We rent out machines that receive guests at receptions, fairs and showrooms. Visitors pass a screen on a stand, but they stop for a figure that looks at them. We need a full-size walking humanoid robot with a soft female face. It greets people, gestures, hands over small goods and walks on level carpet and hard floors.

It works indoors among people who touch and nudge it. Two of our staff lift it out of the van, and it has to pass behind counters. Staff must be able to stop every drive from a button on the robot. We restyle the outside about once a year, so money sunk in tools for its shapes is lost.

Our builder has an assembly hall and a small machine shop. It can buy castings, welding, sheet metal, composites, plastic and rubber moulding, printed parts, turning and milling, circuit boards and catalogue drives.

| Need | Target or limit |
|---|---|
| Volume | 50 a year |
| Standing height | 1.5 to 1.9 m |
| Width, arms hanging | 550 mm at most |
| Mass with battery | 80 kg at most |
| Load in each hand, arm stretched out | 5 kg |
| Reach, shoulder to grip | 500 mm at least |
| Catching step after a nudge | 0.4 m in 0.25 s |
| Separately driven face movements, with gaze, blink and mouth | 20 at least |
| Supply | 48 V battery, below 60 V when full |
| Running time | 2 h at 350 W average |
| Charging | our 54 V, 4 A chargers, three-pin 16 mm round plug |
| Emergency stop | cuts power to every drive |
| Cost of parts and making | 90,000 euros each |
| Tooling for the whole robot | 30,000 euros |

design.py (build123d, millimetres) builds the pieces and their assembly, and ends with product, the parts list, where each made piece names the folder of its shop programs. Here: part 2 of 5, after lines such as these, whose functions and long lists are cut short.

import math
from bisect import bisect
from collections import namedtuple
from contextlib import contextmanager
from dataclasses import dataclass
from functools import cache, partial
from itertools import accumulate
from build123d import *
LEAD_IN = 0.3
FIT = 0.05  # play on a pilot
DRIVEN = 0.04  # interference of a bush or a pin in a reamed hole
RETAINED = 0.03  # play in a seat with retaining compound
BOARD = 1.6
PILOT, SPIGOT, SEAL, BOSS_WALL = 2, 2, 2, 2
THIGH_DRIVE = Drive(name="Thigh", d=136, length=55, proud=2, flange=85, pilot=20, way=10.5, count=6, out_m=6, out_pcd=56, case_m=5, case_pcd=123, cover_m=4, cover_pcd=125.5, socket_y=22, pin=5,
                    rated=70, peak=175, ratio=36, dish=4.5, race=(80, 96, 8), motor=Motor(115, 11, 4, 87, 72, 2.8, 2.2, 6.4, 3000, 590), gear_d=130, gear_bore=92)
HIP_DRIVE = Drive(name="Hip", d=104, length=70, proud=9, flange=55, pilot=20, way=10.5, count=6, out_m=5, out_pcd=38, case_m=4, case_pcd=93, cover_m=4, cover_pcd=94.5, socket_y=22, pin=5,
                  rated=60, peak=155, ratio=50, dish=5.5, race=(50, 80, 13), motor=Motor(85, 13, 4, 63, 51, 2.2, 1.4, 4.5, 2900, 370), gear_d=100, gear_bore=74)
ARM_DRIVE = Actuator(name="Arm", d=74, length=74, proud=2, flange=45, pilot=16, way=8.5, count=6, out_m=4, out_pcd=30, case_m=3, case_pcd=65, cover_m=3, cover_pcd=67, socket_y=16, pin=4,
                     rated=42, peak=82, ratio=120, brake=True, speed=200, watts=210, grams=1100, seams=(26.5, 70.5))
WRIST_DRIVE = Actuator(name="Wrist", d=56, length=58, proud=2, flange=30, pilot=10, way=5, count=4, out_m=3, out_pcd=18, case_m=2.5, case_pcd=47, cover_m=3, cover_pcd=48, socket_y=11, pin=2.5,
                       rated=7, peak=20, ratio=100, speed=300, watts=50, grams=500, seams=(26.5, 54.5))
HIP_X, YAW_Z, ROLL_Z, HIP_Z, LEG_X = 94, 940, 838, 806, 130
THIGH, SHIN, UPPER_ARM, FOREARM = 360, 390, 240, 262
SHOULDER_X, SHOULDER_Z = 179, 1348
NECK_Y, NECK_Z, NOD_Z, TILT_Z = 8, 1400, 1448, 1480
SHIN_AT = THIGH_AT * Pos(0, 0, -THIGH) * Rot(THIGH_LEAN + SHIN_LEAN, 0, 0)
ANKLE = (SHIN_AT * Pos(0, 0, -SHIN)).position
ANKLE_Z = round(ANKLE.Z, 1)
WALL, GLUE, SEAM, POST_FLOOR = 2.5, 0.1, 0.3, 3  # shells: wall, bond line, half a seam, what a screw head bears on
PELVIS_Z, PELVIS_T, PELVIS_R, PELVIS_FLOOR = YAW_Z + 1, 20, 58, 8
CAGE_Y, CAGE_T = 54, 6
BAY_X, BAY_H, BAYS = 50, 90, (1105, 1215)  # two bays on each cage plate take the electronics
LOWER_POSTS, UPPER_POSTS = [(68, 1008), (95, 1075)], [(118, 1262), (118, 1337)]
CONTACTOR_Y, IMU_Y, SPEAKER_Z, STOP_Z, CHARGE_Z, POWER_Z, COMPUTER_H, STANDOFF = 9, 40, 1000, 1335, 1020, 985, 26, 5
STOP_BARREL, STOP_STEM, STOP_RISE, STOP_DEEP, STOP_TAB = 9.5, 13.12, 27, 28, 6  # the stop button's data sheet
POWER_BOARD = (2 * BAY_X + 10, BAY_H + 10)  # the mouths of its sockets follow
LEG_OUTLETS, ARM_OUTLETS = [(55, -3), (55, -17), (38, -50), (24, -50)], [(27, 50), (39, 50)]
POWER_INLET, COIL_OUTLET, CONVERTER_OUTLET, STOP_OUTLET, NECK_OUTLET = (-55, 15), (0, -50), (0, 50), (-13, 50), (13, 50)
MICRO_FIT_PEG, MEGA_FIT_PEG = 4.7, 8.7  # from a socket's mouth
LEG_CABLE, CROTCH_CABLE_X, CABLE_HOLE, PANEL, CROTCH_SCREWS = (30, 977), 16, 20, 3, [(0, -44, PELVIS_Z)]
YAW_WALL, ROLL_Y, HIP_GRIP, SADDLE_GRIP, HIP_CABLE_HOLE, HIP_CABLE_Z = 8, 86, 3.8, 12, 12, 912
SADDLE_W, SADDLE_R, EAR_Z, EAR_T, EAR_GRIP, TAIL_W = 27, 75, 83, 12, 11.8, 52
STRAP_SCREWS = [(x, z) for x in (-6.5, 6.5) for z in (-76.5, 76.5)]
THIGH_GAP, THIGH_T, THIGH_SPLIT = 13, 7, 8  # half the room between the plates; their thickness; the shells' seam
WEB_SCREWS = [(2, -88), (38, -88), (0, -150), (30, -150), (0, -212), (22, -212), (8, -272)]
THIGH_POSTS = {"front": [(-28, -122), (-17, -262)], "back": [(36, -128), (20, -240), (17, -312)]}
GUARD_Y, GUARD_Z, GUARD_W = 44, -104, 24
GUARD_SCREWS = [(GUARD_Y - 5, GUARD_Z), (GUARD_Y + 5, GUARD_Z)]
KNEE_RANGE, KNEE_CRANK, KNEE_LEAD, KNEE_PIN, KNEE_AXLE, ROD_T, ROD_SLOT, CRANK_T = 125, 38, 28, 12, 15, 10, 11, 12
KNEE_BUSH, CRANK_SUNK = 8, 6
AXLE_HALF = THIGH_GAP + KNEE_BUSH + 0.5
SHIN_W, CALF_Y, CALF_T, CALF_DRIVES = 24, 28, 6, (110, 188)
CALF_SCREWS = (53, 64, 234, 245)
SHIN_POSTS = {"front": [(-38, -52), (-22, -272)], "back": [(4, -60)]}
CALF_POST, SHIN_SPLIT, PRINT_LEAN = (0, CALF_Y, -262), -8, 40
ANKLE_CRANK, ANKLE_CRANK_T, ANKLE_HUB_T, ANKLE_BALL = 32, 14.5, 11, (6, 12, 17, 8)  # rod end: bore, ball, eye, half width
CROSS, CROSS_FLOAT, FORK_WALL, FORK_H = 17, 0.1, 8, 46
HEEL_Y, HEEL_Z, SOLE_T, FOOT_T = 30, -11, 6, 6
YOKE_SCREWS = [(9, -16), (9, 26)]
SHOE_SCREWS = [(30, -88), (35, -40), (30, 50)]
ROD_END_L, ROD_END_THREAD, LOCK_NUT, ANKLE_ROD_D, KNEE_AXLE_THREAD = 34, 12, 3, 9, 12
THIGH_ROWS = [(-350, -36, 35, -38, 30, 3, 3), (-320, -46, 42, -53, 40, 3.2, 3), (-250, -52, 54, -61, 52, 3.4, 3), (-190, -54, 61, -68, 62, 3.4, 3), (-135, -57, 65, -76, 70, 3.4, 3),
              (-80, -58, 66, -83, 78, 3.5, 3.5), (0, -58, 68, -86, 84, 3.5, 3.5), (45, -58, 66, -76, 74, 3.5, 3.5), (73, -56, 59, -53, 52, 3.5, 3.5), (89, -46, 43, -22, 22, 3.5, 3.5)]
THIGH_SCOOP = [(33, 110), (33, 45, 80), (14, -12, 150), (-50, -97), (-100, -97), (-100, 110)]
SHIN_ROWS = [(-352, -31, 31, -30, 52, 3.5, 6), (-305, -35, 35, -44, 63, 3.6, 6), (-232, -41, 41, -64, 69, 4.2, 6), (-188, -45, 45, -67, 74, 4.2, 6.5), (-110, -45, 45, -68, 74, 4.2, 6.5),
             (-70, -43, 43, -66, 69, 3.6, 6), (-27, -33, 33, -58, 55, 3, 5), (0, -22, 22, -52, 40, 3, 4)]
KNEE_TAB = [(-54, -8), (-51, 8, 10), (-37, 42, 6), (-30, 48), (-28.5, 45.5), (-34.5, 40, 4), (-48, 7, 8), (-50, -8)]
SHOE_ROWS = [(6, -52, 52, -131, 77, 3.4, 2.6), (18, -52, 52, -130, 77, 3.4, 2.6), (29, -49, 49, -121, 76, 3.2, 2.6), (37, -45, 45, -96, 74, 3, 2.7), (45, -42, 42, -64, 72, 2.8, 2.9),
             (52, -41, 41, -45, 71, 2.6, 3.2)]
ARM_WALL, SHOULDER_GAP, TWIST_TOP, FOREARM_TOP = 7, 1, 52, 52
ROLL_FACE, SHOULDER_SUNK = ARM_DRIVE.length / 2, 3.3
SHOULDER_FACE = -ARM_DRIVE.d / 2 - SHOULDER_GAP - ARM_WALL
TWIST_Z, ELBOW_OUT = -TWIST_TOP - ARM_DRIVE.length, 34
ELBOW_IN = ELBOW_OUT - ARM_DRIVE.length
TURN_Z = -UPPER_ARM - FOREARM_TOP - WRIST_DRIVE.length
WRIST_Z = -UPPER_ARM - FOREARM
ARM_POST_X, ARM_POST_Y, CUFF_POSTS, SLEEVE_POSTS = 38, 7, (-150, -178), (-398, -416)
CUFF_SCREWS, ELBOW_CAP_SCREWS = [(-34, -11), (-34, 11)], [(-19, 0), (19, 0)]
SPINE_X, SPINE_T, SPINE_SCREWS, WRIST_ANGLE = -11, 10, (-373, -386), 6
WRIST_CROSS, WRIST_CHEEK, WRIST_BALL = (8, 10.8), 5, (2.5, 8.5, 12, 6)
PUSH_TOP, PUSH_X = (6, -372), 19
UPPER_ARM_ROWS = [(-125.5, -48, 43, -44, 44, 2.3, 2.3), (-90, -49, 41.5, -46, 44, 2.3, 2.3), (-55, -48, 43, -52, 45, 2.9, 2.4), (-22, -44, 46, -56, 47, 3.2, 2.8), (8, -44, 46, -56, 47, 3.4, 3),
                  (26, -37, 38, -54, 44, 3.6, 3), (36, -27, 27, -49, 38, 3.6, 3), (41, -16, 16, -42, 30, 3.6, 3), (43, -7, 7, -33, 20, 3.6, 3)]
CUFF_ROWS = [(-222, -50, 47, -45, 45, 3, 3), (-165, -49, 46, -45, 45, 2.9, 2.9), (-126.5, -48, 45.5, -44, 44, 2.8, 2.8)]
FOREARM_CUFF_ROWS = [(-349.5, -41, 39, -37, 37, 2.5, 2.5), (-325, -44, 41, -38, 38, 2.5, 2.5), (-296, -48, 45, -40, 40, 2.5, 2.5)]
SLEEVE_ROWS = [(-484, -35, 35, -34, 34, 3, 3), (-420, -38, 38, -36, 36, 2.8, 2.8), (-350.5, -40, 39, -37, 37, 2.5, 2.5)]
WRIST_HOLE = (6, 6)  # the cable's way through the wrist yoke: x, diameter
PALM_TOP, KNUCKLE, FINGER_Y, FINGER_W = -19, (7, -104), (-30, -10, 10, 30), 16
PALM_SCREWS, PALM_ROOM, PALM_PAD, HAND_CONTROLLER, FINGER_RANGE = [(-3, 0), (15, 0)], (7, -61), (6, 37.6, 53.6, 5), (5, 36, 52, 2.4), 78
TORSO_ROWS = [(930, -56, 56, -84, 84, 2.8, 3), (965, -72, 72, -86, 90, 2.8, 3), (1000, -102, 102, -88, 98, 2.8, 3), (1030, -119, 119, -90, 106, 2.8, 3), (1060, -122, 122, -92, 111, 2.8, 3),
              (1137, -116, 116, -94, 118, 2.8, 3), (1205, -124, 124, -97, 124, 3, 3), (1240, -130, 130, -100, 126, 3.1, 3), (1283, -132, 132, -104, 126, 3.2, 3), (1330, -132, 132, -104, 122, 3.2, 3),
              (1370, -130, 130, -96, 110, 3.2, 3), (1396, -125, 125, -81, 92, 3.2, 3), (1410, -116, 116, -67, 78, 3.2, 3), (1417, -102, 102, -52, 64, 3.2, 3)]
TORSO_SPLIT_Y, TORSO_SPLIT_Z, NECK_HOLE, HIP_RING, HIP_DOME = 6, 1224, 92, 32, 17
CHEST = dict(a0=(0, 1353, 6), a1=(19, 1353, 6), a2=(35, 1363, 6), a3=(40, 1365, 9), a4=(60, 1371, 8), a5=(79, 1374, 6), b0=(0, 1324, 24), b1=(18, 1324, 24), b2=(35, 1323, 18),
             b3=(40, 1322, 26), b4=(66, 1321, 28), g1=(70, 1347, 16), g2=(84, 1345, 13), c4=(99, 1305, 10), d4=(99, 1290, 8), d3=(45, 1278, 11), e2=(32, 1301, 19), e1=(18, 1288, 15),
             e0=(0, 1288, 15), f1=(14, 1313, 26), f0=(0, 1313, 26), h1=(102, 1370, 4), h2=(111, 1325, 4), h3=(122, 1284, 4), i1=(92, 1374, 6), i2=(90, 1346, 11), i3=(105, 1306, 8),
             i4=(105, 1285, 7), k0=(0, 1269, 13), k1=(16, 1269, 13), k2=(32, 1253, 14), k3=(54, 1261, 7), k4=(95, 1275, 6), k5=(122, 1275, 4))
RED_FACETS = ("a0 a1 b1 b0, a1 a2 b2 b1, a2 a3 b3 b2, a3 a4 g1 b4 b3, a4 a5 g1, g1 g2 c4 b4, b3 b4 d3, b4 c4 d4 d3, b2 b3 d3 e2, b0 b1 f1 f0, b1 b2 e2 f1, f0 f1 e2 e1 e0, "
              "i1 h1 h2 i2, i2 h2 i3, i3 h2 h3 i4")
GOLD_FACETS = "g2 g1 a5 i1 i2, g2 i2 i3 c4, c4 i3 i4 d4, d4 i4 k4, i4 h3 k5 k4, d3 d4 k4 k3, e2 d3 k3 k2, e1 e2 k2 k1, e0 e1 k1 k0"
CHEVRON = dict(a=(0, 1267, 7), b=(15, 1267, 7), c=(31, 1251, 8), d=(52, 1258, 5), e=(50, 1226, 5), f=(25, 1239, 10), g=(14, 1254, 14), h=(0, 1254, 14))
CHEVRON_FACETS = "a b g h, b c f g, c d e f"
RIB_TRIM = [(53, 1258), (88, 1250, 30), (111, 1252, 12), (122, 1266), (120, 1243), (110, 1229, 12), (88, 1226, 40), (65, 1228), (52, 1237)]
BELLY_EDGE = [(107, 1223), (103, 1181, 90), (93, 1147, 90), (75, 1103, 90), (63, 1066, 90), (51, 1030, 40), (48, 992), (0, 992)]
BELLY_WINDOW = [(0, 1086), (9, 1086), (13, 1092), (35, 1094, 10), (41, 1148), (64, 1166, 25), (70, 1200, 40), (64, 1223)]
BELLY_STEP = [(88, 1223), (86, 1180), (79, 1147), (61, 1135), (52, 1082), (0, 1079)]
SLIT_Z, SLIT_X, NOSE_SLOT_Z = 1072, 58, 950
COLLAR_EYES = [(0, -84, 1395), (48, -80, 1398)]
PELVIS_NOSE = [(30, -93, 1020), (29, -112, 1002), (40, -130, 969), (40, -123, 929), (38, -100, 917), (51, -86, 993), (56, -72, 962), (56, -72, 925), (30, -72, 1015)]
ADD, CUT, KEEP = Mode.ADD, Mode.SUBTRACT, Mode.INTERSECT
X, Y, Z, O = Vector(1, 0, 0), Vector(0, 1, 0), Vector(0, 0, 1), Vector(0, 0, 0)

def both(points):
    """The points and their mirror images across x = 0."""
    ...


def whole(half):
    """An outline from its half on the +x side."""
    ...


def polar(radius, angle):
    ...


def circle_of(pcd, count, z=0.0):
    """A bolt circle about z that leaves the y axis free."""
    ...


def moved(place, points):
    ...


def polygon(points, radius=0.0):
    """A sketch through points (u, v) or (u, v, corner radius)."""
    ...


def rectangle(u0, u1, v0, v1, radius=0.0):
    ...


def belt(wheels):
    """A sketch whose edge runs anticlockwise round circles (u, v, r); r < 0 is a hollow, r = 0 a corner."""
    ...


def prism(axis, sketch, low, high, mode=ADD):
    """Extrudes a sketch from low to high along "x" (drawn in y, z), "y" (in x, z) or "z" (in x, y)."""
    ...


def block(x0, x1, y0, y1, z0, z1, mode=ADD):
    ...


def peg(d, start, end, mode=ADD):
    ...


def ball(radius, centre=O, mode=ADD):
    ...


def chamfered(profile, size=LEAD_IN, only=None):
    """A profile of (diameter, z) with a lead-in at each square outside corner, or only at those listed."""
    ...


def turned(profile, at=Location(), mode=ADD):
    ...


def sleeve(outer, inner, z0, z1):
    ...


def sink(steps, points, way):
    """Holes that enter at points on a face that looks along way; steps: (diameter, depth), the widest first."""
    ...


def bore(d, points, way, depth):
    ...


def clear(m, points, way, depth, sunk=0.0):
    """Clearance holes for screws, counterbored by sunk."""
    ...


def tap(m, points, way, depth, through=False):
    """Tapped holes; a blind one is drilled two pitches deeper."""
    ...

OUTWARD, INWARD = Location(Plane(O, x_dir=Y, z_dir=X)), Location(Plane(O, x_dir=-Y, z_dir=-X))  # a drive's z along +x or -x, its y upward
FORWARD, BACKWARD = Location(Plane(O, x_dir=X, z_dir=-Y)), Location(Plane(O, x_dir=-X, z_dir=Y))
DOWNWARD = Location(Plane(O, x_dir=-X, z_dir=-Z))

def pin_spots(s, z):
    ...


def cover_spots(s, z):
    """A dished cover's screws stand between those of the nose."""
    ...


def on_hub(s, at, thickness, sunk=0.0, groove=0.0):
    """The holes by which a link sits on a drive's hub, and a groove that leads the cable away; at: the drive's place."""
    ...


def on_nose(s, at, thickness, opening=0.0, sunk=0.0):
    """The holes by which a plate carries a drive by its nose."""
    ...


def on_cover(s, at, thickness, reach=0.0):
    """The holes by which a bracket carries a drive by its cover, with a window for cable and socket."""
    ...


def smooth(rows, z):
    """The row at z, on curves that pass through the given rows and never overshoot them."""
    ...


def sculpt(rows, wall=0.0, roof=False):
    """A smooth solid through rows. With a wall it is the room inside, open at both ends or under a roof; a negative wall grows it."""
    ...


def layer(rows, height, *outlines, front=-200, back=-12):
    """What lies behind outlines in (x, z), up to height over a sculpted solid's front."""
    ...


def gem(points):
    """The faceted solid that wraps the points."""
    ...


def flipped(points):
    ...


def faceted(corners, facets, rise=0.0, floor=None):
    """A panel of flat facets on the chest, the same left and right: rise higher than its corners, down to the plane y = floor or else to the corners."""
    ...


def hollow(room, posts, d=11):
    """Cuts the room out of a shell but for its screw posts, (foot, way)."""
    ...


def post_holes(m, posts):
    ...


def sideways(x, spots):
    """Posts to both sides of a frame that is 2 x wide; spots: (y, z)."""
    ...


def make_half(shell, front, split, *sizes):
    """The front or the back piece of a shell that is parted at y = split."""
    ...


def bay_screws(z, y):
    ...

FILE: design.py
def make_bay_unit(height, fan):
    """A computer or converter on a base plate that fits a bay; z is off the cage plate."""
    with BuildPart() as unit:
        prism("z", rectangle(-BAY_X - 5, BAY_X + 5, -BAY_H / 2 - 5, BAY_H / 2 + 5, 4), 0, 3)
        block(5 - BAY_X, BAY_X - 5, -BAY_H / 2 - 3, BAY_H / 2 + 3, 3, height)
        for k in range(8):
            block(-38 + k * 10, -32 + k * 10, -BAY_H, BAY_H, height - 8, height, CUT)
        clear(3, [(x, z, 3) for x, _, z in bay_screws(0, 0)], Z, 3)
        if fan:
            bore(3, fan_screws(height - 8), Z, 9)
    return unit.part


def facing(size, mouth):
    """The way that a socket on a board's edge looks."""
    return tuple(math.copysign(abs(at) == side / 2, at) for at, side in zip(mouth, size))


def socket_pegs(size, mouths, back=MICRO_FIT_PEG):
    """Holes for the pegs of right-angle Molex sockets."""
    bore(3, [Vector(*mouth, BOARD) - Vector(facing(size, mouth)) * back for mouth in mouths], Z, BOARD)


def make_power_board():
    with BuildPart() as board:
        Box(*POWER_BOARD, BOARD, align=(Align.CENTER, Align.CENTER, Align.MIN))
        bore(3.2, [(x, z, BOARD) for x, _, z in bay_screws(0, 0)], Z, BOARD)
        socket_pegs(POWER_BOARD, both(LEG_OUTLETS), MEGA_FIT_PEG)
        socket_pegs(POWER_BOARD, [*both(ARM_OUTLETS), COIL_OUTLET, CONVERTER_OUTLET, STOP_OUTLET, NECK_OUTLET])
    return board.part


def make_footed(w, d, h, m, spread):
    """A boxed unit with two screw feet."""
    with BuildPart() as unit:
        prism("z", rectangle(-w / 2, w / 2, -d / 2, d / 2, 3), 0, h)
        prism("z", belt([(-spread, 0, m + 1), (spread, 0, m + 1)]), 0, 3)
        clear(m, both([(spread, 0, 3)]), Z, 3)
    return unit.part


def make_round_unit(profile):
    with BuildPart() as unit:
        turned(profile)
    return unit.part


def make_stop_button():
    """The body of a 16 mm emergency stop button, to its data sheet."""
    with BuildPart() as body:
        Cylinder(10, 5, align=(Align.CENTER, Align.CENTER, Align.MIN))
        fillet(body.edges().group_by(Axis.Z)[-1], 1.2)
        Cylinder(8, STOP_BARREL, align=(Align.CENTER, Align.CENTER, Align.MAX))
        with Locations((0, 0, 5)):
            Cylinder(STOP_STEM / 2 + 0.15, 10, mode=CUT)
    return body.part


def make_stop_button_head():
    ring = 5.7
    with BuildPart() as head:
        with Locations((0, 0, STOP_RISE - 7)):
            Cylinder(15, 14)
        fillet(head.edges().group_by(Axis.Z)[-1], 7)
        fillet(head.edges().group_by(Axis.Z)[0], 1.5)
        with Locations((0, 0, 4.2)):
            Cylinder(STOP_STEM / 2, 20, align=(Align.CENTER, Align.CENTER, Align.MIN))
        with BuildSketch(Plane.XY.offset(STOP_RISE)):  # arrows that show the way to turn
            for a in (0, 120, 240):
                SlotArc(CenterArc((0, 0), ring, a, 60), 1.05)
                with Locations(Rot(0, 0, a) * Pos(ring, 0) * Rot(0, 0, 30)):
                    RegularPolygon(2.1, 3)
        extrude(amount=-0.7, mode=CUT)
    return head.part


def make_stop_button_nut():
    with BuildPart() as nut:
        with Locations((0, 0, -4)):
            Cylinder(10, 4)
            with PolarLocations(10, 12):
                Cylinder(1, 4, mode=CUT)
            Cylinder(8, 4, mode=CUT)
    return nut.part


def make_stop_button_contacts():
    """Two contact blocks on a coupling that clips to the body's end."""
    with BuildPart() as contacts:
        with Locations((0, 0, -STOP_BARREL)):
            Box(20, 20, 6, align=(Align.CENTER, Align.CENTER, Align.MAX))
        fillet(contacts.edges().filter_by(Axis.Z), 2)
        with Locations((0, 0, -STOP_DEEP)):
            with GridLocations(8.8, 0, 2, 1):
                Box(8.5, 17.8, STOP_DEEP - STOP_BARREL - 6, align=(Align.CENTER, Align.CENTER, Align.MIN))
            with GridLocations(8.8, 13.32, 2, 2):
                Box(2.8, 0.5, STOP_TAB, align=(Align.CENTER, Align.CENTER, Align.MAX))
    return contacts.part


def make_power_button():
    """The body of a 16 mm panel push button, to its data sheet."""
    barrel, head, depth, tab = 16, 2, 26, 7
    with BuildPart() as body:
        with Locations((0, 0, head / 2)):
            Cylinder(9, head)
        chamfer(body.edges().sort_by(Axis.Z)[-1], 0.8)
        Cylinder(barrel / 2, 15, align=(Align.CENTER, Align.CENTER, Align.MAX))
        Cylinder(barrel / 2 - 1, depth, align=(Align.CENTER, Align.CENTER, Align.MAX))  # the switch block
        with Locations(*[(x, 0, -depth - tab / 2) for x in (-4, 0, 4)]):
            Box(0.5, 2.8, tab)
        with Locations(*[Location((x, 0, -depth - tab + 2), (0, 90, 0)) for x in (-4, 0, 4)]):
            Cylinder(0.6, 1, mode=CUT)
        with Locations((0, 0, head - 5.1)):
            Cylinder(6.1, 9, align=(Align.CENTER, Align.CENTER, Align.MIN), mode=CUT)
    return body.part


def make_power_button_plunger():
    with BuildPart() as plunger:
        with Locations((0, 0, -0.5)):
            Cylinder(6, 2.8, align=(Align.CENTER, Align.CENTER, Align.MIN))
        fillet(plunger.edges().sort_by(Axis.Z)[-1], 0.25)
    return plunger.part


def make_power_button_nut():
    with BuildPart() as nut:
        with BuildSketch(Plane.XY.offset(-2)):
            RegularPolygon(9, 6, major_radius=False)
            Circle(8.04, mode=CUT)
        extrude(amount=-3)
    return nut.part


def fan_screws(z):
    return [(x, y, z) for x in (25, -25) for y in (25, -25)]


def make_fan():
    with BuildPart() as fan:
        prism("z", rectangle(-30, 30, -30, 30, 4), 0, 15)
        turned(sleeve(57, 26, 0, 15), mode=CUT)
        for k in range(7):
            with Locations(Rot(0, 0, k * 360 / 7) * Pos(20.5, 0, 7.5) * Rot(40, 0, 0)):
                Box(17, 14, 1)
        bore(3.4, fan_screws(15), Z, 15)
    return fan.part


def make_depth_camera():
    with BuildPart() as camera:
        prism("y", rectangle(-40, 40, -7, 7, 6.5), 0, 18)
        bore(8, both([(0, 0, 0), (26, 0, 0)]), -Y, 1)
    return camera.part


# ---------------------------------------------------------------- torso shells and armour


def torso_posts(spots, side):
    return [((s * x, side * (CAGE_Y + CAGE_T / 2), z), X * s) for x, z in spots for s in (1, -1)]


def torso_quarter(front, upper):
    """Cuts all away but one of the four shells."""
    block(-200, 200, *((TORSO_SPLIT_Y - SEAM, 200) if front else (-200, TORSO_SPLIT_Y + SEAM)), 900, 1500, CUT)
    block(-200, 200, -200, 200, *((900, TORSO_SPLIT_Z + SEAM) if upper else (TORSO_SPLIT_Z - SEAM, 1500)), CUT)


def hip_dome(more, start):
    """The hip cover's outside, grown by more, in its drive's frame; it begins start behind the output face."""
    skirt, wall, ring, rim = PELVIS_R + more, HIP_DRIVE.d / 2 + WALL + more, -HIP_RING - more, HIP_DRIVE.rim_z
    with BuildPart() as dome:
        with BuildSketch(Plane.XZ):
            Polygon((0, -start), (0, rim), (wall, rim), (wall, ring - 3), (skirt, ring), (skirt, -start), align=None)
            with Locations((0, rim)):
                Ellipse(wall, HIP_DOME + more)
            Polygon((0, 50), (0, -150), (80, -150), (80, 50), align=None, mode=KEEP)
        revolve(axis=Axis.Z)
    return dome.part


def make_hip_cover():
    s = HIP_DRIVE
    posts = [(p, -Z) for p in cover_spots(s, s.rim_z)]
    with BuildPart() as cover:
        add(hip_dome(0, PELVIS_T + 2))
        hollow(hip_dome(0.3 - WALL, 0), posts, 12)
        peg(s.d + 0.6, O, (0, 0, s.rim_z), CUT)
        peg(s.motor.d + 3, O, (0, 0, -s.length - 2), CUT)
        prism("z", rectangle(-12, 12, -18, 32, 10), -120, -s.length, CUT)  # the cables' way
        post_holes(s.cover_m, posts)
    return cover.part


def torso_room(front, upper):
    posts = torso_posts(UPPER_POSTS if upper else LOWER_POSTS, -1 if front else 1)
    hollow(sculpt(TORSO_ROWS, WALL, roof=True), posts, 9)
    torso_quarter(front, upper)
    post_holes(3, posts)
    if upper:
        peg(ARM_DRIVE.flange + 5, (-150, 0, SHOULDER_Z), (150, 0, SHOULDER_Z), CUT)
        peg(NECK_HOLE, (0, NECK_Y, 1400), (0, NECK_Y, 1450), CUT)
    else:
        block(-70, 70, -CAGE_Y - 3, CAGE_Y + 3, 900, PELVIS_Z + PELVIS_T + 2, CUT)
        ring, top = YAW_Z + HIP_RING + 5, YAW_Z - HIP_DRIVE.rim_z + HIP_DOME + 1
        for x in (HIP_X, -HIP_X):
            turned([(0, 900), (2 * PELVIS_R + 3, 900), (2 * PELVIS_R + 3, ring), (HIP_DRIVE.d + 8, ring), (HIP_DRIVE.d + 8, top - 12), (HIP_DRIVE.d - 24, top), (0, top)], Pos(x, 0), CUT)


def make_chest_shell():
    with BuildPart() as shell:
        add(sculpt(TORSO_ROWS))
        add(gem(both([(42, -89, 1384), (59, -76, 1409), (30, -80, 1411), (64, -78, 1392), (58, -50, 1418), (50, -60, 1384)])))  # camera panel
        add(gem(both([(18, -112, 1354.5), (36, -103, 1366), (24, -108, 1365), (40, -88, 1381), (18, -90, 1354.5)])))  # bib
        for side in (1, -1):
            add(gem([(side * x, y, z) for x, y, z in ((72, -60, 1414), (106, -38, 1416), (108, 4, 1419), (78, 4, 1421), (80, -82, 1390), (114, -48, 1392), (90, 4, 1400))]))  # shoulder ridges
        torso_room(True, True)
        for x, y, z in both(COLLAR_EYES):
            peg(19, (x, y - 1, z), (x, y + 12, z))
            sink([(16, 11), (12.1, 40)], [(x, y - 10, z)], -Y)
            bore(17.5, [(x, y + 24, z)], Y, 12)
    return shell.part


def flank_ribs():
    ribs = [[(104, z), (104, z - 7), (x, z - 7 - (104 - x) * 1.35), (x, z - (104 - x) * 1.35)] for x, z in ((84, 1142), (72, 1124), (56, 1106), (56, 1088))]
    return [*ribs, *map(flipped, ribs)]


def make_flank_shell():
    with BuildPart() as shell:
        add(sculpt(TORSO_ROWS))
        with BuildPart(mode=Mode.PRIVATE) as ribs:
            add(layer(TORSO_ROWS, 2, *flank_ribs()))
            prism("y", polygon(whole([(x + 1.5, z, *r) for x, z, *r in BELLY_EDGE[:-1]])), -200, 0, CUT)
        add(ribs.part)
        torso_room(True, False)
        bore(2.4, both([(64 + 6 * k, -120, 1012 + 8 * k - 7 * row) for k in range(6) for row in range(3) if (k, row) not in ((0, 1), (0, 2), (1, 2))]), -Y, 57)  # speaker vents
        bore(10, [(0, -120, NOSE_SLOT_Z)], -Y, 50)
    return shell.part


def panel_face(z):
    return 0, round(smooth(TORSO_ROWS, z)[4]) + 4, z


def panel_boss(z):
    """A flat seat on the back with a standard 16 mm panel hole."""
    face = Vector(panel_face(z))
    peg(32, face, face - Y * 10)
    bore(16.2, [face], Y, PANEL)
    peg(27, face - Y * PANEL, face - Y * 16, CUT)


def make_upper_back_shell():
    with BuildPart() as shell:
        add(sculpt(TORSO_ROWS))
        add(gem(both([(66, 32, 1432), (42, 60, 1443), (86, 12, 1416), (56, 80, 1402), (52, 12, 1421), (40, 30, 1404), (80, 50, 1410)])))  # the collar's rim
        torso_room(False, True)
        panel_boss(STOP_Z)
        for z in range(1250, 1300, 9):
            for x0, x1 in ((8, 62), (-62, -8)):
                prism("y", rectangle(x0, x1, z, z + 4, 1.9), 100, 140, CUT)
    return shell.part


def make_lower_back_shell():
    with BuildPart() as shell:
        add(sculpt(TORSO_ROWS))
        torso_room(False, False)
        block(-100, 100, 0, 200, 900, PELVIS_Z + 1, CUT)  # the yaw brackets swing under it
        panel_boss(CHARGE_Z)
        panel_boss(POWER_Z)
        for z in range(1075, 1140, 9):
            for x0, x1 in ((8, 62), (-62, -8)):
                prism("y", rectangle(x0, x1, z, z + 4, 1.9), 90, 140, CUT)
    return shell.part


def off_torso():
    """Leaves a bond line to the torso shell."""
    add(sculpt(TORSO_ROWS, -GLUE), mode=CUT)


def make_breastplate():
    facets = f"{RED_FACETS}, {GOLD_FACETS}"
    with BuildPart() as plate:
        add(faceted(CHEST, facets, floor=-20))
        with BuildPart(mode=Mode.PRIVATE) as room:
            add(Pos(0, 3.5, 0) * faceted(CHEST, facets, floor=-20))
            prism("y", polygon(whole([(76, 1349), (88, 1300), (50, 1292)])), -150, -40, KEEP)
        add(room.part, mode=CUT)
        add(gem(both([(9, -124, 1341), (10, -130, 1327), (11, -112, 1349), (12, -125, 1326), (9, -112, 1345)])))  # breastbone
        with BuildPart(mode=Mode.PRIVATE) as vents:
            for x, z in both([(52, 1346), (52, 1351)]):
                block(x - 7, x + 7, -150, -60, z, z + 2)
            add(Pos(0, 1.2, 0) * faceted(CHEST, facets, floor=-20), mode=CUT)
        add(vents.part, mode=CUT)
        off_torso()
    return plate.part


def make_chest_trim():
    with BuildPart() as trim:
        add(faceted(CHEST, GOLD_FACETS, rise=4.5))
    return trim.part


def make_chevron():
    with BuildPart() as chevron:
        add(faceted(CHEVRON, CHEVRON_FACETS, floor=-60))
        off_torso()
    return chevron.part


def make_rib_trim():
    with BuildPart() as trim:
        add(layer(TORSO_ROWS, 5, RIB_TRIM))
        off_torso()
    return trim.part


def make_belly_frame():
    with BuildPart() as frame:
        add(layer(TORSO_ROWS, 3.5, whole(BELLY_EDGE[:-1])))
        add(layer(TORSO_ROWS, 5.5, whole([(BELLY_STEP[0][0], 1222), *BELLY_STEP[1:-1]]), whole([(37, 1066), (24, 1022)])))
        prism("y", polygon(whole([*BELLY_WINDOW[1:], (64, 1230)])), -200, 0, CUT)
        prism("y", rectangle(-SLIT_X, SLIT_X, SLIT_Z - 2, SLIT_Z + 2, 1.9), -120, -70, CUT)
        block(-0.5, 0.5, -120, -95.5, 1022, 1066, CUT)
        add(gem(both([(x + 0.4 * (x > 0), y - 0.4, z + 0.4) for x, y, z in PELVIS_NOSE])), mode=CUT)
        off_torso()
    return frame.part


def make_belly_insert():
    window = [(x - 0.5, z + 0.5 * (z < 1100), *r) for x, z, *r in BELLY_WINDOW[1:]]
    plates = [[(17, 1221), (62, 1221), (66, 1203), (17, 1216)], [(18, 1209), (65, 1196), (61, 1172), (42, 1160), (18, 1184)]]
    with BuildPart() as insert:
        add(layer(TORSO_ROWS, 1.5, whole(window)))
        add(layer(TORSO_ROWS, 3.2, *plates, *map(flipped, plates)))
        add(gem(both([(10, -109, 1203), (10, -107, 1236), (14, -90, 1195), (14, -90, 1252), (9, -102, 1252)])))  # latch
        add(gem(both([(9, -99, 1192), (13, -101, 1140), (12, -90, 1192), (17, -90, 1138)])))
        for z, x, y in ((1132, 22, -106), (1114, 25, -103), (1099, 27, -100)):  # louvres
            add(gem(both([(x, y, z), (x - 2, -95, z + 7), (x + 1, -90, z - 4), (x, y + 1, z - 3), (x, -90, z + 7)])))
        off_torso()
    return insert.part


def make_crotch_cover():
    """It guards the leg cables where they leave the pelvis."""
    with BuildPart() as cover:
        add(gem(both([(34, -4, PELVIS_Z), (34, -72, PELVIS_Z), (30, -4, 895), (28, -52, 895), (30, -72, 912)])))
        add(gem(both([(31, 0, PELVIS_Z + 6), (31, -36, PELVIS_Z + 6), (27, 0, 898), (25.5, -36, 898)])), mode=CUT)
        clear(4, [(x, y, 880) for x, y, _ in CROTCH_SCREWS], -Z, PELVIS_Z - 880, sunk=PELVIS_Z - 884)
        for x in (CROTCH_CABLE_X, -CROTCH_CABLE_X):
            prism("z", belt([(x, -16, 6), (x, 0, 6)]), 890, 900, CUT)
    return cover.part


def make_pelvis_nose():
    with BuildPart() as nose:
        add(gem(both(PELVIS_NOSE)))
        add(gem(both([(16, -99, 1021), (17, -119, 1004), (17, -130, 984), (19, -100, 982), (18, -94, 1015)])))
        add(gem(both([(25, -90, 1012), (25, -109, 1000), (36, -125, 969), (36, -124, 961), (44, -80, 961), (44, -80, 990)])), mode=CUT)
        prism("y", rectangle(-40.1, 40.1, NOSE_SLOT_Z - 7.1, NOSE_SLOT_Z + 7.1, 6.5), -140, -100, CUT)
        bore(10, [(0, -101, NOSE_SLOT_Z)], -Y, 30)
        prism("y", rectangle(-45, 45, NOSE_SLOT_Z - 10, NOSE_SLOT_Z + 10, 8), -140, -121, CUT)
        off_torso()
        block(-60, 60, -84.5, 0, 900, 931, CUT)
    return nose.part

# ---------------------------------------------------------------- hips


def make_yaw_bracket():
    """The origin is on the yaw axis, at the height of the roll axis."""
    top, near, half = YAW_Z - ROLL_Z, ROLL_Y + 1, 53
    with BuildPart() as bracket:
        prism("z", belt([(0, 0, 30), (half, near - 12, 0), (half, near + YAW_WALL, 0), (-half, near + YAW_WALL, 0), (-half, near - 12, 0)]), top - YAW_WALL, top)
        prism("y", belt([(0, 0, half), (half, top, 0), (-half, top, 0)]), near, near + YAW_WALL)
        on_hub(HIP_DRIVE, Pos(0, 0, top) * DOWNWARD, YAW_WALL)
        on_nose(HIP_DRIVE, Pos(0, ROLL_Y) * FORWARD, YAW_WALL, sunk=HIP_DRIVE.case_m + 0.2)
        bore(HIP_CABLE_HOLE, [(0, near, HIP_CABLE_Z - ROLL_Z)], -Y, YAW_WALL)
    return bracket.part


def clamp_outline(side):
    """Half a ring with two ears, behind the pitch axis or in front of it."""
    return belt([(0.5, -EAR_Z, 0), (EAR_T, -EAR_Z, 0), (EAR_T + 6.5, -EAR_Z + 2, -6), (0, 0, SADDLE_R), (EAR_T + 6.5, EAR_Z - 2, -6), (EAR_T, EAR_Z, 0), (0.5, EAR_Z, 0)]).rotate(Axis.Z, 0 if side > 0 else 180)


def make_hip_saddle():
    """The origin is on the pitch axis, under the yaw axis."""
    s, rise = HIP_DRIVE, ROLL_Z - HIP_Z
    with BuildPart() as saddle:
        prism("x", clamp_outline(1), -SADDLE_W / 2, SADDLE_W / 2)
        prism("x", polygon([(30, 60), (36, 65.5), (45.5, 60, 8), (ROLL_Y, 60, 3), (ROLL_Y, 4, 3), (75.5, -3, 8), (73.5, -14), (62, -11)]), -TAIL_W / 2, TAIL_W / 2)
        peg(THIGH_DRIVE.d, (-40, 0, 0), (40, 0, 0), CUT)
        clear(s.out_m, moved(Pos(0, 20, rise) * FORWARD, circle_of(s.out_pcd, s.count)), -Y, ROLL_Y - 20, sunk=ROLL_Y - 20 - SADDLE_GRIP)
        bore(s.pilot, [(0, ROLL_Y, rise)], Y, PILOT + 1)
        bore(s.pin, moved(Pos(0, ROLL_Y, rise) * FORWARD, pin_spots(s, 0)), Y, 5)
        tap(5, [(x, 0.5, z) for x, z in STRAP_SCREWS], -Y, 9)
    return saddle.part


def make_hip_strap():
    with BuildPart() as strap:
        prism("x", clamp_outline(-1), -SADDLE_W / 2, SADDLE_W / 2)
        peg(THIGH_DRIVE.d, (-40, 0, 0), (40, 0, 0), CUT)
        clear(5, [(x, -32, z) for x, z in STRAP_SCREWS], -Y, 32, sunk=32 - EAR_GRIP)
    return strap.part


# ---------------------------------------------------------------- thighs; the origin is on the hip pitch axis


def make_thigh_plate(outer):
    half = THIGH_T / 2
    with BuildPart() as plate:
        prism("x", belt([(0, 0, THIGH_DRIVE.d / 2), (0, -THIGH, 20)] if outer else [(0, 0, 44), (-18, -120, 20), (0, -THIGH, 20), (36, -104, 18)]), -half, half)
        for window in ([(-28, -136), (-28, -190), (-12, -190), (-12, -136)], [(-2, -163), (-2, -199), (26, -199), (30, -163)], [(-10, -292), (-10, -328), (6, -328), (8, -292)]):
            prism("x", polygon(window, 6.5), -half, half, CUT)
        if outer:
            on_nose(THIGH_DRIVE, Pos(half - THIGH_DRIVE.proud, 0) * INWARD, THIGH_T, opening=2 * KNEE_CRANK + 26)
        else:
            on_hub(THIGH_DRIVE, Pos(-half, 0) * OUTWARD, THIGH_T)
        bore(KNEE_AXLE + 2, [(half, 0, -THIGH)], X, THIGH_T)
        clear(5, [(half, *p) for p in WEB_SCREWS], X, THIGH_T)
        tap(4, [(half, *p) for p in THIGH_POSTS["front"] + THIGH_POSTS["back"] + GUARD_SCREWS * (not outer)], X, THIGH_T, through=True)
    return plate.part


def make_thigh_web():
    with BuildPart() as web:
        prism("x", polygon([(-8, -78), (48, -78), (22, -284), (-8, -284)], 5), -THIGH_GAP, THIGH_GAP)
        for window in ([(2, -100), (2, -138), (28, -138), (33, -100)], [(1, -162), (1, -200), (22, -200), (27, -162)], [(0, -224), (0, -260), (15, -260), (19, -224)]):
            prism("x", polygon(window, 6.5), -THIGH_GAP, THIGH_GAP, CUT)
        tap(5, [(THIGH_GAP, *p) for p in WEB_SCREWS], X, 2 * THIGH_GAP, through=True)
    return web.part


def make_knee_crank():
    """On the knee drive's axis z, with its pin on +y."""
    with BuildPart() as crank:
        prism("z", belt([(0, 0, 37), (0, KNEE_CRANK, 12)]), 0, CRANK_T)
        on_hub(THIGH_DRIVE, Location(), CRANK_T, sunk=CRANK_SUNK)
        bore(KNEE_PIN - DRIVEN, [(0, KNEE_CRANK, CRANK_T)], Z, CRANK_T)
    return crank.part


def make_knee_rod():
    with BuildPart() as rod:
        side = [(-46, -34, -40), (-46, 34 - THIGH, -40)]
        prism("x", belt([(0, 0, 11.5), *side, (0, -THIGH, 11.5), *flipped(side[::-1])]), -ROD_T / 2, ROD_T / 2)
        bore(KNEE_PIN + 2, [(ROD_T / 2, 0, 0), (ROD_T / 2, 0, -THIGH)], X, ROD_T)
    return rod.part


def make_pin(d, length):
    with BuildPart() as pin:
        turned(chamfered([(0, 0), (d, 0), (d, length), (0, length)], min(LEAD_IN, d / 10)))
    return pin.part


def make_bush(d, length):
    with BuildPart() as bush:
        turned(sleeve(d + 2 + DRIVEN, d + FIT, 0, length))
    return bush.part


def make_flanged_bush(d, length, flange):
    """A rolled composite bush at its data sheet's nominal sizes: it is sold oversize, and takes its size from an H7 bore."""
    wall = 1
    return make_round_unit([(d, wall - length), (d + 2 * wall - 0.4, wall - length), (d + 2 * wall, wall - length + 0.6), (d + 2 * wall, 0), (flange, 0), (flange, wall), (d, wall)])


KNEE_AXLE_PROFILE = chamfered([(0, -AXLE_HALF), (KNEE_AXLE - RETAINED, -AXLE_HALF), (KNEE_AXLE - RETAINED, AXLE_HALF), (0, AXLE_HALF)])


def make_knee_axle():
    with BuildPart() as axle:
        turned(KNEE_AXLE_PROFILE)
        for side in (1, -1):
            tap(6, [(0, 0, side * AXLE_HALF)], Z * side, KNEE_AXLE_THREAD)
    return axle.part


KNEE_CAP = chamfered([(6.6, 0), (42, 0), (42, 7), (36, 10), (11, 10), (11, 3.5), (6.6, 3.5)])


def make_knee_cap():
    return make_round_unit(KNEE_CAP)


def thigh_posts(which):
    return sideways(THIGH_GAP + THIGH_T, THIGH_POSTS[which])

@cache
def thigh_shell():
    posts = thigh_posts("front") + thigh_posts("back")
    with BuildPart() as shell:
        add(sculpt(THIGH_ROWS))
        hollow(sculpt(THIGH_ROWS, WALL, roof=True), posts, 12)
        with BuildPart(mode=Mode.PRIVATE) as ribs:  # behind the seam, down to the knee
            add(sculpt(THIGH_ROWS, 1))
            add(sculpt(THIGH_ROWS, 6), mode=CUT)
            block(-80, 80, THIGH_SPLIT + 1, 27, -338, -170, KEEP)
        add(ribs.part)
        prism("y", polygon(THIGH_SCOOP), -120, 120, CUT)
        block(-100, -12, 12, 120, -114, 0, CUT)
        prism("y", rectangle(-40, 24, -76, 40, 16), 50, 120, CUT)  # the yaw bracket's room
        peg(THIGH_DRIVE.d + 3, O, (100, 0, 0), CUT)
        peg(2 * EAR_Z + 6, (-100, 0, 0), (-8, 0, 0), CUT)
        prism("y", rectangle(-17, 17, -400, 59 - THIGH, 12), -100, -10, CUT)  # the knee tab's notch
        prism("x", polygon([(28, -400), (28, 118 - THIGH, 12), (80, 152 - THIGH), (80, -400)]), -100, 100, CUT)  # the calf's room
        block(-SHIN_W, SHIN_W, 10, 40, -400, 70 - THIGH, CUT)
        peg(48, (-100, 0, -THIGH), (100, 0, -THIGH), CUT)
        post_holes(4, posts)
    return shell.part


def leaning(piece):
    """A long shell as it lies in the printer."""
    with BuildPart() as shell:
        add(Rot(-PRINT_LEAN, 0, 0) * piece)
    return shell.part


def make_thigh_shell(front):
    return leaning(make_half(thigh_shell, front, THIGH_SPLIT))


def make_thigh_guard():
    """The grey edge on the thigh's inner side, about its own middle plane."""
    face, z = -THIGH_GAP - THIGH_T, GUARD_Z
    outline = [(-84, 22, 2), (-91, 14, 3), (-91, -52, 50), (-56, -107, 12), (face - 16, z - 6), (face, z - 6), (face, z + 6), (face - 16, z + 6), (-51, -96, 12), (-84, -56, 20)]
    with BuildPart() as guard:
        prism("y", polygon(outline), -GUARD_W / 2, GUARD_W / 2)
        clear(4, [(face - 60, y - GUARD_Y, z) for y, _ in GUARD_SCREWS], -X, 60, sunk=54)
    return guard.part


# ---------------------------------------------------------------- shins

KNEE_LEVER = polar(KNEE_CRANK, 90 + KNEE_LEAD)


def rod_slot(along, over):
    """A point over the floor of the rod's slot, which lies along the rod at the full bend."""
    (u, v), (y, z) = polar(1, 90 - KNEE_RANGE), KNEE_LEVER
    return y + u * along - v * (over - 12.5), z + v * along + u * (over - 12.5)


def make_shin_frame():
    half, end, front = SHIN_W / 2, FORK_H - SHIN, CALF_Y - ARM_DRIVE.length - 3
    with BuildPart() as frame:
        prism("x", belt([(*KNEE_LEVER, 13), (-49, -66, 12), (-49, -228, 12), (-18, end, 0), (18, end, 0), (CALF_Y, CALF_POST[2] - 8, 0), (CALF_Y, -44, 0), (0, 0, 21)]), -half, half)
        prism("x", rectangle(front, 60, -CALF_DRIVES[1] - 39, 39 - CALF_DRIVES[0], 7), -half, half, CUT)
        prism("x", polygon([(-26, -284), (-13, -322), (10, -322), (14, -284)], 6.5), -half, half, CUT)
        prism("x", polygon([rod_slot(-60, 0), rod_slot(100, 0), rod_slot(100, 40), rod_slot(-60, 40)]), -ROD_SLOT / 2, ROD_SLOT / 2, CUT)
        bore(KNEE_AXLE, [(half, 0, 0)], X, SHIN_W)
        bore(KNEE_PIN - DRIVEN, [(half, *KNEE_LEVER)], X, SHIN_W)
        tap(4, [(half, *p) for p in SHIN_POSTS["front"] + SHIN_POSTS["back"]], X, SHIN_W, through=True)
        tap(5, [(0, CALF_Y, -t) for t in CALF_SCREWS], Y, 12)
        tap(4, [CALF_POST], Y, 9)
        tap(6, [(0, y, end) for y in (-9, 9)], -Z, 14)
    return frame.part


def calf_drive(k):
    return Pos(0, CALF_Y + ARM_DRIVE.proud, -CALF_DRIVES[k]) * BACKWARD * Rot(0, 0, 90)


def make_calf_plate():
    top, low, half = 7 - CALF_SCREWS[0], -7 - CALF_SCREWS[-1], SHIN_W / 2
    side = [(half - 3, low + 3, 3), (half + 8, -CALF_DRIVES[1] - 44, -8), (0, -CALF_DRIVES[1], 37), (0, -CALF_DRIVES[0], 37), (half + 8, 44 - CALF_DRIVES[0], -8), (half - 3, top - 3, 3)]
    with BuildPart() as plate:
        prism("y", belt([*side, *flipped(side[::-1])]), CALF_Y, CALF_Y + CALF_T)
        for k in (0, 1):
            on_nose(ARM_DRIVE, calf_drive(k), CALF_T, sunk=3.2)
        clear(5, [(0, CALF_Y + CALF_T, -t) for t in CALF_SCREWS], Y, CALF_T)
    return plate.part


def make_ankle_crank():
    """On its drive's axis z, with its pin on +y."""
    with BuildPart() as crank:
        peg(38, O, (0, 0, 5))
        prism("z", belt([(0, 0, 19.2), (0, ANKLE_CRANK, 7)]), 5, ANKLE_HUB_T)
        peg(13, (0, ANKLE_CRANK, 5), (0, ANKLE_CRANK, ANKLE_CRANK_T))
        on_hub(ARM_DRIVE, Location(), ANKLE_HUB_T)
        tap(6, [(0, ANKLE_CRANK, ANKLE_CRANK_T)], Z, ANKLE_CRANK_T - 5, through=True)
    return crank.part


def rod_ends(k):
    """The balls of the outer (0) and inner (1) ankle rod of the left leg."""
    side, neck = 1 - 2 * k, ANKLE_BALL[3]
    return (SHIN_AT * Pos(side * ANKLE_CRANK, CALF_Y + ARM_DRIVE.proud + ANKLE_CRANK_T + neck, -CALF_DRIVES[k])).position, ANKLE + (side * (CROSS + neck), HEEL_Y, HEEL_Z)


def ankle_rod_length(k):
    top, low = rod_ends(k)
    return round((top - low).length - 2 * (ROD_END_L - ROD_END_THREAD))


def make_ankle_rod(k):
    with BuildPart() as rod:
        peg(ANKLE_ROD_D, O, (0, 0, ankle_rod_length(k)))
        tap(6, [O], -Z, ROD_END_THREAD + 3)
        tap(6, [(0, 0, ankle_rod_length(k))], Z, ROD_END_THREAD + 3)
    return rod.part


def eye(size):
    """A rod end's eye about y, at the origin."""
    peg(size[2], (0, -size[1] / 5, 0), (0, size[1] / 5, 0))


def make_rod_end():
    with BuildPart() as end:
        eye(ANKLE_BALL)
        peg(4.4, O, (0, 0, -10))
        peg(6, (0, 0, -10), (0, 0, -ROD_END_L))
        ball(ANKLE_BALL[1] / 2 + 0.03, mode=CUT)
    return end.part


def make_rod_ball(size):
    """The ball about z, with a neck on each side for a wide tilt."""
    hole, d, _, half = size
    with BuildPart() as part:
        ball(d / 2)
        turned([(0, -half), (1.6 * hole, -half), (hole + 1.4, -0.6 * half), (hole + 1.4, 0.6 * half), (1.6 * hole, half), (0, half)])
        bore(hole + 0.02, [(0, 0, half)], Z, 2 * half)
    return part.part


def make_nut(m, across, height):
    with BuildPart() as nut:
        with BuildSketch():
            RegularPolygon(across / 2, 6, major_radius=False)
        extrude(amount=height)
        bore(m, [O], -Z, height)
    return nut.part


def shin_posts(which):
    return sideways(SHIN_W / 2, SHIN_POSTS[which]) + [(CALF_POST, Y)] * (which == "back")


@cache
def shin_shell():
    posts = shin_posts("front") + shin_posts("back")
    with BuildPart() as shell:
        add(sculpt(SHIN_ROWS))
        hollow(sculpt(SHIN_ROWS, WALL), posts, 12)
        prism("x", polygon([(-80, 10), (-80, -2), (-46, -2, 8), (-10, -31), (80, -104), (80, 10)]), -60, 60, CUT)
        prism("x", polygon([(SHIN_SPLIT, -400), (SHIN_SPLIT, -282), (16, -271, 20), (80, -271), (80, -400)]), -60, 60, CUT)  # the ankle rods' room
        prism("x", polygon(KNEE_TAB), -15, 15)
        post_holes(4, posts)
    return shell.part


def make_shin_shell(front):
    return leaning(make_half(shin_shell, front, SHIN_SPLIT))


# ---------------------------------------------------------------- ankles and feet; the origin is the ankle's centre


def make_ankle_fork():
    inner = CROSS + 1
    with BuildPart() as fork:
        prism("x", belt([(0, 0, 12), (18, FORK_H - FORK_WALL - 2, 0), (18, FORK_H, 0), (-18, FORK_H, 0), (-18, FORK_H - FORK_WALL - 2, 0)]), -inner - FORK_WALL, inner + FORK_WALL)
        block(-inner, inner, -30, 30, -30, FORK_H - FORK_WALL, CUT)
        bore(10, [(inner + FORK_WALL, 0, 0)], X, 2 * (inner + FORK_WALL))
        clear(6, [(0, y, FORK_H) for y in (-9, 9)], Z, FORK_WALL)
    return fork.part


def make_cross(x, y, arm, height, m, depth):
    with BuildPart() as cross:
        prism("z", polygon([(x, -arm), (x, arm), (arm, y), (-arm, y), (-x, arm), (-x, -arm), (-arm, -y), (arm, -y)]), -height / 2, height / 2)
        for way, reach in ((X, x), (-X, x), (Y, y), (-Y, y)):
            tap(m, [way * reach], way, depth)
    return cross.part


def make_ankle_cross():
    return make_cross(CROSS - CROSS_FLOAT, CROSS - CROSS_FLOAT, 8, 16, 6, 11)


def make_shoulder_screw(d, length, m, thread):
    head = 1.625 * d
    with BuildPart() as screw:
        turned([(0, -thread), (m, -thread), (m, 0), (d - 0.02, 0), (d - 0.02, length), (head, length), (head, length + 0.55 * d), (head - 1, length + 0.7 * d), (0, length + 0.7 * d)])
        with BuildSketch(Plane.XY.offset(length + 0.7 * d)):
            RegularPolygon(0.29 * d, 6)
        extrude(amount=-0.4 * d, mode=CUT)
    return screw.part


def make_foot_yoke():
    inner, base = CROSS + 1, SOLE_T + FOOT_T - ANKLE_Z
    with BuildPart() as yoke:
        prism("y", belt([(CROSS, base, 0), (CROSS, HEEL_Z + 6, 0), (0, 0, 11), (-CROSS, HEEL_Z + 6, 0), (-CROSS, base, 0)]), -inner - FORK_WALL, inner + FORK_WALL + 10)
        prism("x", rectangle(-inner, inner, -28, 40, 7), -30, 30, CUT)
        bore(10, [(0, -40, 0)], -Y, 90)
        tap(6, [(CROSS, HEEL_Y, HEEL_Z)], X, 2 * CROSS, through=True)
        tap(5, both([(x, y, base) for x, y in YOKE_SCREWS]), -Z, 12)
    return yoke.part


def sole_outline(less):
    return belt([(11, -90, 42 - less), (4, 30, 48 - less), (-4, 30, 48 - less), (-11, -90, 42 - less)])


def make_foot_plate():  # the foot's pieces stand on the floor
    with BuildPart() as plate:
        prism("z", sole_outline(9.5), SOLE_T, SOLE_T + FOOT_T)
        prism("z", rectangle(-22, 22, -104, -36, 10), SOLE_T, SOLE_T + FOOT_T, CUT)
        clear(5, both([(x, y, SOLE_T) for x, y in YOKE_SCREWS]), -Z, FOOT_T)
        clear(3, both([(x, y, SOLE_T) for x, y in SHOE_SCREWS]), -Z, FOOT_T, sunk=3)
    return plate.part


def make_sole():
    with BuildPart() as sole:
        prism("z", sole_outline(0), 0, SOLE_T)
        bore(10, both([(x, y, 0) for x, y in YOKE_SCREWS]), -Z, SOLE_T)
    return sole.part


def make_shoe():
    feet = both([(x, y, SOLE_T + FOOT_T) for x, y in SHOE_SCREWS])
    with BuildPart() as shoe:
        add(sculpt(SHOE_ROWS))
        hollow(sculpt(SHOE_ROWS, WALL), [(p, Z) for p in feet], 10)
        bore(2.3, feet, -Z, 9)
    return shoe.part

# ---------------------------------------------------------------- arms; the origin is the shoulder's centre, z runs up the arm

ROLL_DRIVE = Pos(0, -ROLL_FACE) * FORWARD
TWIST_DRIVE = Pos(0, 0, TWIST_Z) * DOWNWARD * Rot(0, 0, 90)
ELBOW_DRIVE = Pos(ELBOW_IN, 0, -UPPER_ARM) * INWARD
TURN_DRIVE = Pos(0, 0, TURN_Z) * DOWNWARD * Rot(0, 0, 90)


def make_shoulder_bracket():
    """Upright, from the pitch hub round the back of the roll drive."""
    back, high = ROLL_FACE + ARM_WALL, 45
    with BuildPart() as bracket:
        prism("x", belt([(0, 0, 29), (ROLL_FACE - 2, -high + 10, 0), (back, -high + 10, 0), (back, high, 0), (ROLL_FACE - 2, high, 0)]), SHOULDER_FACE, SHOULDER_FACE + ARM_WALL)
        prism("y", belt([(0, 0, ARM_DRIVE.d / 2), (SHOULDER_FACE + ARM_WALL + 2, high, 0), (SHOULDER_FACE, high, 0), (SHOULDER_FACE, 10 - high, 0), (SHOULDER_FACE + ARM_WALL + 2, 10 - high, 0)]), ROLL_FACE, back)
        on_hub(ARM_DRIVE, Pos(SHOULDER_FACE, 0) * OUTWARD, ARM_WALL, sunk=SHOULDER_SUNK, groove=20)
        on_cover(ARM_DRIVE, ROLL_DRIVE, ARM_WALL)
    return bracket.part


def make_upper_arm_bracket():
    front, half = -ROLL_FACE - ARM_WALL, 22
    with BuildPart() as bracket:
        prism("y", belt([(0, 0, half), (-half, -TWIST_TOP, 0), (half, -TWIST_TOP, 0)]), front, -ROLL_FACE)
        prism("z", polygon([(half, front), (half, 2 - ROLL_FACE, 4), (ARM_POST_X, -20, 6), (ARM_POST_X, 20, 6), (0, 41, 14), (-ARM_POST_X, 20, 6), (-ARM_POST_X, -20, 6), (-half, 2 - ROLL_FACE, 4), (-half, front)]),
              -TWIST_TOP, ARM_WALL - TWIST_TOP)
        on_hub(ARM_DRIVE, ROLL_DRIVE, ARM_WALL, groove=41)
        on_cover(ARM_DRIVE, TWIST_DRIVE, ARM_WALL)
        for foot, way in upper_arm_posts("front") + upper_arm_posts("back"):
            tap(3, [foot], way, 7)
    return bracket.part


def make_elbow_bracket():
    outer, half, low = ELBOW_OUT + ARM_WALL, 18, TWIST_Z - ARM_WALL
    side = [(-half, TWIST_Z, 0), (-half - 20, 48 - UPPER_ARM, -20)]
    with BuildPart() as bracket:
        prism("z", polygon([(outer, -half), (outer, half), (ELBOW_OUT - 2, half), (0, 25, 14), (-26, 14, 6), (-26, -14, 6), (0, -25, 14), (ELBOW_OUT - 2, -half)]), low, TWIST_Z)
        prism("x", belt([*side, (0, -UPPER_ARM, ARM_DRIVE.d / 2), *flipped(side[::-1])]), ELBOW_OUT, outer)
        on_hub(ARM_DRIVE, TWIST_DRIVE, ARM_WALL)
        on_cover(ARM_DRIVE, ELBOW_DRIVE, ARM_WALL, reach=42)
        for foot, way in cuff_posts(1):
            tap(3, [foot], way, ARM_WALL, through=True)
        tap(3, [(outer, y, z - UPPER_ARM) for y, z in ELBOW_CAP_SCREWS], X, ARM_WALL, through=True)
        for foot, way in cuff_posts(-1):
            tap(3, [foot], way, 7)
    return bracket.part


def make_forearm_bracket():
    inner, half, low = ELBOW_IN - ARM_WALL, 20, -UPPER_ARM - FOREARM_TOP
    with BuildPart() as bracket:
        prism("x", belt([(0, -UPPER_ARM, 32), (-half, low + ARM_WALL + 2, 0), (-half, low, 0), (half, low, 0), (half, low + ARM_WALL + 2, 0)]), inner, ELBOW_IN)
        prism("z", belt([(0, 0, WRIST_DRIVE.d / 2), (ELBOW_IN + 2, half, 0), (inner, half, 0), (inner, -half, 0), (ELBOW_IN + 2, -half, 0)]), low, low + ARM_WALL)
        on_hub(ARM_DRIVE, ELBOW_DRIVE, ARM_WALL, sunk=3, groove=41)
        on_cover(WRIST_DRIVE, TURN_DRIVE, ARM_WALL)
        clear(3, [(x, y, low + ARM_WALL) for x, y in CUFF_SCREWS], Z, ARM_WALL)
    return bracket.part


def make_wrist_bracket():
    inner, half = SPINE_X - WRIST_ANGLE, 15
    with BuildPart() as bracket:
        prism("z", belt([(0, 0, half), (inner, half, 0), (inner, -half, 0)]), TURN_Z - WRIST_ANGLE, TURN_Z)
        prism("x", belt([(half, TURN_Z, 0), (-half, TURN_Z, 0), (-half, TURN_Z - WRIST_ANGLE - 2, 0), (0, SLEEVE_POSTS[1], 8), (half, TURN_Z - WRIST_ANGLE - 2, 0)]), inner, SPINE_X)
        on_hub(WRIST_DRIVE, TURN_DRIVE, WRIST_ANGLE)
        clear(4, [(inner, 0, z) for z in SPINE_SCREWS], -X, WRIST_ANGLE)
        tap(3, [(inner, 0, z) for z in SLEEVE_POSTS], -X, WRIST_ANGLE, through=True)
    return bracket.part


def make_forearm_spine():
    near, far, (x, z), half = WRIST_CROSS[0] + 0.2, WRIST_CROSS[0] + 0.2 + WRIST_CHEEK, PUSH_TOP, SPINE_T / 2
    outline = [(SPINE_X, z + 6, 2), (x + 6, z + 6, 5), (x + 6, z - 6, 5), (-1, z - 8, 3.5), (-1, z - 26, 3.5), (-4, z - 34, 8), (-4, WRIST_Z + 36, 8), (far, WRIST_Z + 20, 6), (far, WRIST_Z - 5.5), (near, WRIST_Z - 5.5),
               (near, WRIST_Z + 13, 3.5), (-near, WRIST_Z + 13, 3.5), (-near, WRIST_Z - 5.5), (-far, WRIST_Z - 5.5), (-far, WRIST_Z + 24, 6), (SPINE_X, WRIST_Z + 36, 8)]
    with BuildPart() as spine:
        prism("y", polygon(outline), -half, half)
        tap(2.5, [(x, half, z)], Y, SPINE_T, through=True)
        tap(4, [(SPINE_X, 0, z) for z in SPINE_SCREWS], -X, 7)
        bore(4.02, [(far, 0, WRIST_Z)], X, 2 * far)
    return spine.part


def make_wrist_cross():
    return make_cross(*WRIST_CROSS, 4, 8, 3, 5)


def make_wrist_yoke():
    """The origin is the wrist's centre."""
    near, far = WRIST_CROSS[1] + 0.2, WRIST_CROSS[1] + 0.2 + WRIST_CHEEK
    with BuildPart() as yoke:
        prism("y", belt([(-8, PALM_TOP, 0), (20, PALM_TOP, 0), (20, PALM_TOP + WRIST_CHEEK + 1, 0), (PUSH_X, 0, 4.5), (0, 0, 5.5), (-8, PALM_TOP + WRIST_CHEEK + 1, 0)]), -far, far)
        block(-30, 30, -near, near, PALM_TOP + WRIST_CHEEK, 30, CUT)
        bore(4.02, [(0, far, 0)], Y, 2 * far)
        for side in (1, -1):
            tap(2.5, [(PUSH_X, side * far, 0)], Y * side, WRIST_CHEEK, through=True)
        clear(3, [(x, y, PALM_TOP + WRIST_CHEEK) for x, y in PALM_SCREWS], Z, WRIST_CHEEK, sunk=2.5)
        bore(WRIST_HOLE[1], [(WRIST_HOLE[0], 0, PALM_TOP)], -Z, WRIST_CHEEK)
    return yoke.part


def push_ends(side):
    """The balls of a wrist actuator, in the arm's frame."""
    neck = WRIST_BALL[3]
    return Vector(PUSH_TOP[0], side * (SPINE_T / 2 + neck), PUSH_TOP[1]), Vector(PUSH_X, side * (WRIST_CROSS[1] + 0.2 + WRIST_CHEEK + neck), WRIST_Z)


PUSH_LENGTH = (push_ends(1)[0] - push_ends(1)[1]).length


def make_wrist_actuator_case():
    with BuildPart() as case:
        eye(WRIST_BALL)
        turned([(0, -4), (3.2, -4), (3.2, -10), (15, -14), (15, -88), (9, -92), (5.1, -92), (5.1, -50), (0, -50)])
        ball(WRIST_BALL[1] / 2 + 0.03, mode=CUT)
    return case.part


def make_wrist_actuator_rod():
    """Its eye is at the origin."""
    with BuildPart() as rod:
        eye(WRIST_BALL)
        turned([(0, 4), (3.2, 4), (3.2, 14), (5, 16), (5, PUSH_LENGTH - 66), (0, PUSH_LENGTH - 66)])
        ball(WRIST_BALL[1] / 2 + 0.03, mode=CUT)
    return rod.part


def upper_arm_posts(which):
    return sideways(ARM_POST_X, [(ARM_POST_Y * (-1 if which == "front" else 1), ARM_WALL / 2 - TWIST_TOP)])


@cache
def upper_arm_shell():
    posts = upper_arm_posts("front") + upper_arm_posts("back")
    with BuildPart() as shell:
        add(sculpt(UPPER_ARM_ROWS))
        hollow(sculpt(UPPER_ARM_ROWS, WALL, roof=True), posts, 10)
        prism("y", polygon([(-70, -72), (-30, -58, 10), (0, 0), (60, 14), (60, 70), (-70, 70)]), -29, 80, CUT)  # the shoulder bracket's sweep
        block(-70, 70, ROLL_FACE - 9, 80, -41, 70, CUT)
        post_holes(3, posts)
    return shell.part


def make_upper_arm_shell(front):
    return make_half(upper_arm_shell, front, 1)


def cuff_posts(side):
    return [((ELBOW_OUT + ARM_WALL, 0, z), X) for z in CUFF_POSTS] if side > 0 else [((-26, y, TWIST_Z - ARM_WALL / 2), -X) for y in (-6, 6)]


def make_elbow_cuff(side):
    with BuildPart() as cuff:
        add(sculpt(CUFF_ROWS))
        hollow(sculpt(CUFF_ROWS, WALL), cuff_posts(side), 10)
        prism("y", belt([(18, -184, 23), (-16, -184, 23), (-46, -230, 0), (44, -230, 0)]), -80, -14, CUT)  # the forearm's arch
        peg(ARM_DRIVE.d + 6, (-80, 0, -UPPER_ARM), (80, 0, -UPPER_ARM), CUT)
        prism("x", polygon([(-60, -165), (-14, -188), (0, -196), (0, -240), (-60, -240)]), -80, -20, CUT)
        prism("x", polygon([(-60, -172), (-22, -196), (-22, -240), (-60, -240)]), 20, 80, CUT)
        block(*((-80, SEAM) if side > 0 else (-SEAM, 80)), -80, 80, -260, 0, CUT)
        post_holes(3, cuff_posts(side))
    return cuff.part


def make_elbow_cap():
    """On the elbow's axis z, over the screws of the elbow bracket."""
    with BuildPart() as cap:
        turned([(0, 7), (62, 7), (76, 4.5), (76, 0), (73, 0), (73, 3.3), (58, 3.6), (58, 0), (54, 0), (54, 4.8), (0, 4.8)])
        for x, y in ELBOW_CAP_SCREWS:
            peg(10, (x, y, 0), (x, y, 6))
        post_holes(3, [((x, y, 0), Z) for x, y in ELBOW_CAP_SCREWS])
    return cap.part


def make_forearm_cuff():
    feet = [(x, y, -UPPER_ARM - FOREARM_TOP) for x, y in CUFF_SCREWS]
    with BuildPart() as cuff:
        add(sculpt(FOREARM_CUFF_ROWS))
        hollow(sculpt(FOREARM_CUFF_ROWS, WALL), [((x - 3, y, z - 22), Z) for x, y, z in feet], 11)
        for x, y, z in feet:
            peg(8, (x, y, z), (x, y, z - 10))
        bore(2.3, feet, Z, 11)
        for side in (1, -1):
            prism("x", polygon([(side * 36.2, -351), (side * 39.4, -295), (side * 50, -295), (side * 50, -351)]), -1.4, -0.6, CUT)  # seam
    return cuff.part


def sleeve_posts():
    return [((SPINE_X - WRIST_ANGLE, 0, z), -X) for z in SLEEVE_POSTS]


def make_forearm_sleeve():
    posts = sleeve_posts()
    with BuildPart() as shell:
        add(sculpt(SLEEVE_ROWS))
        hollow(sculpt(SLEEVE_ROWS, WALL), posts, 9)
        prism("y", rectangle(-17, 17, -520, -385, 8), -60, 60, CUT)
        post_holes(3, posts)
    return shell.part
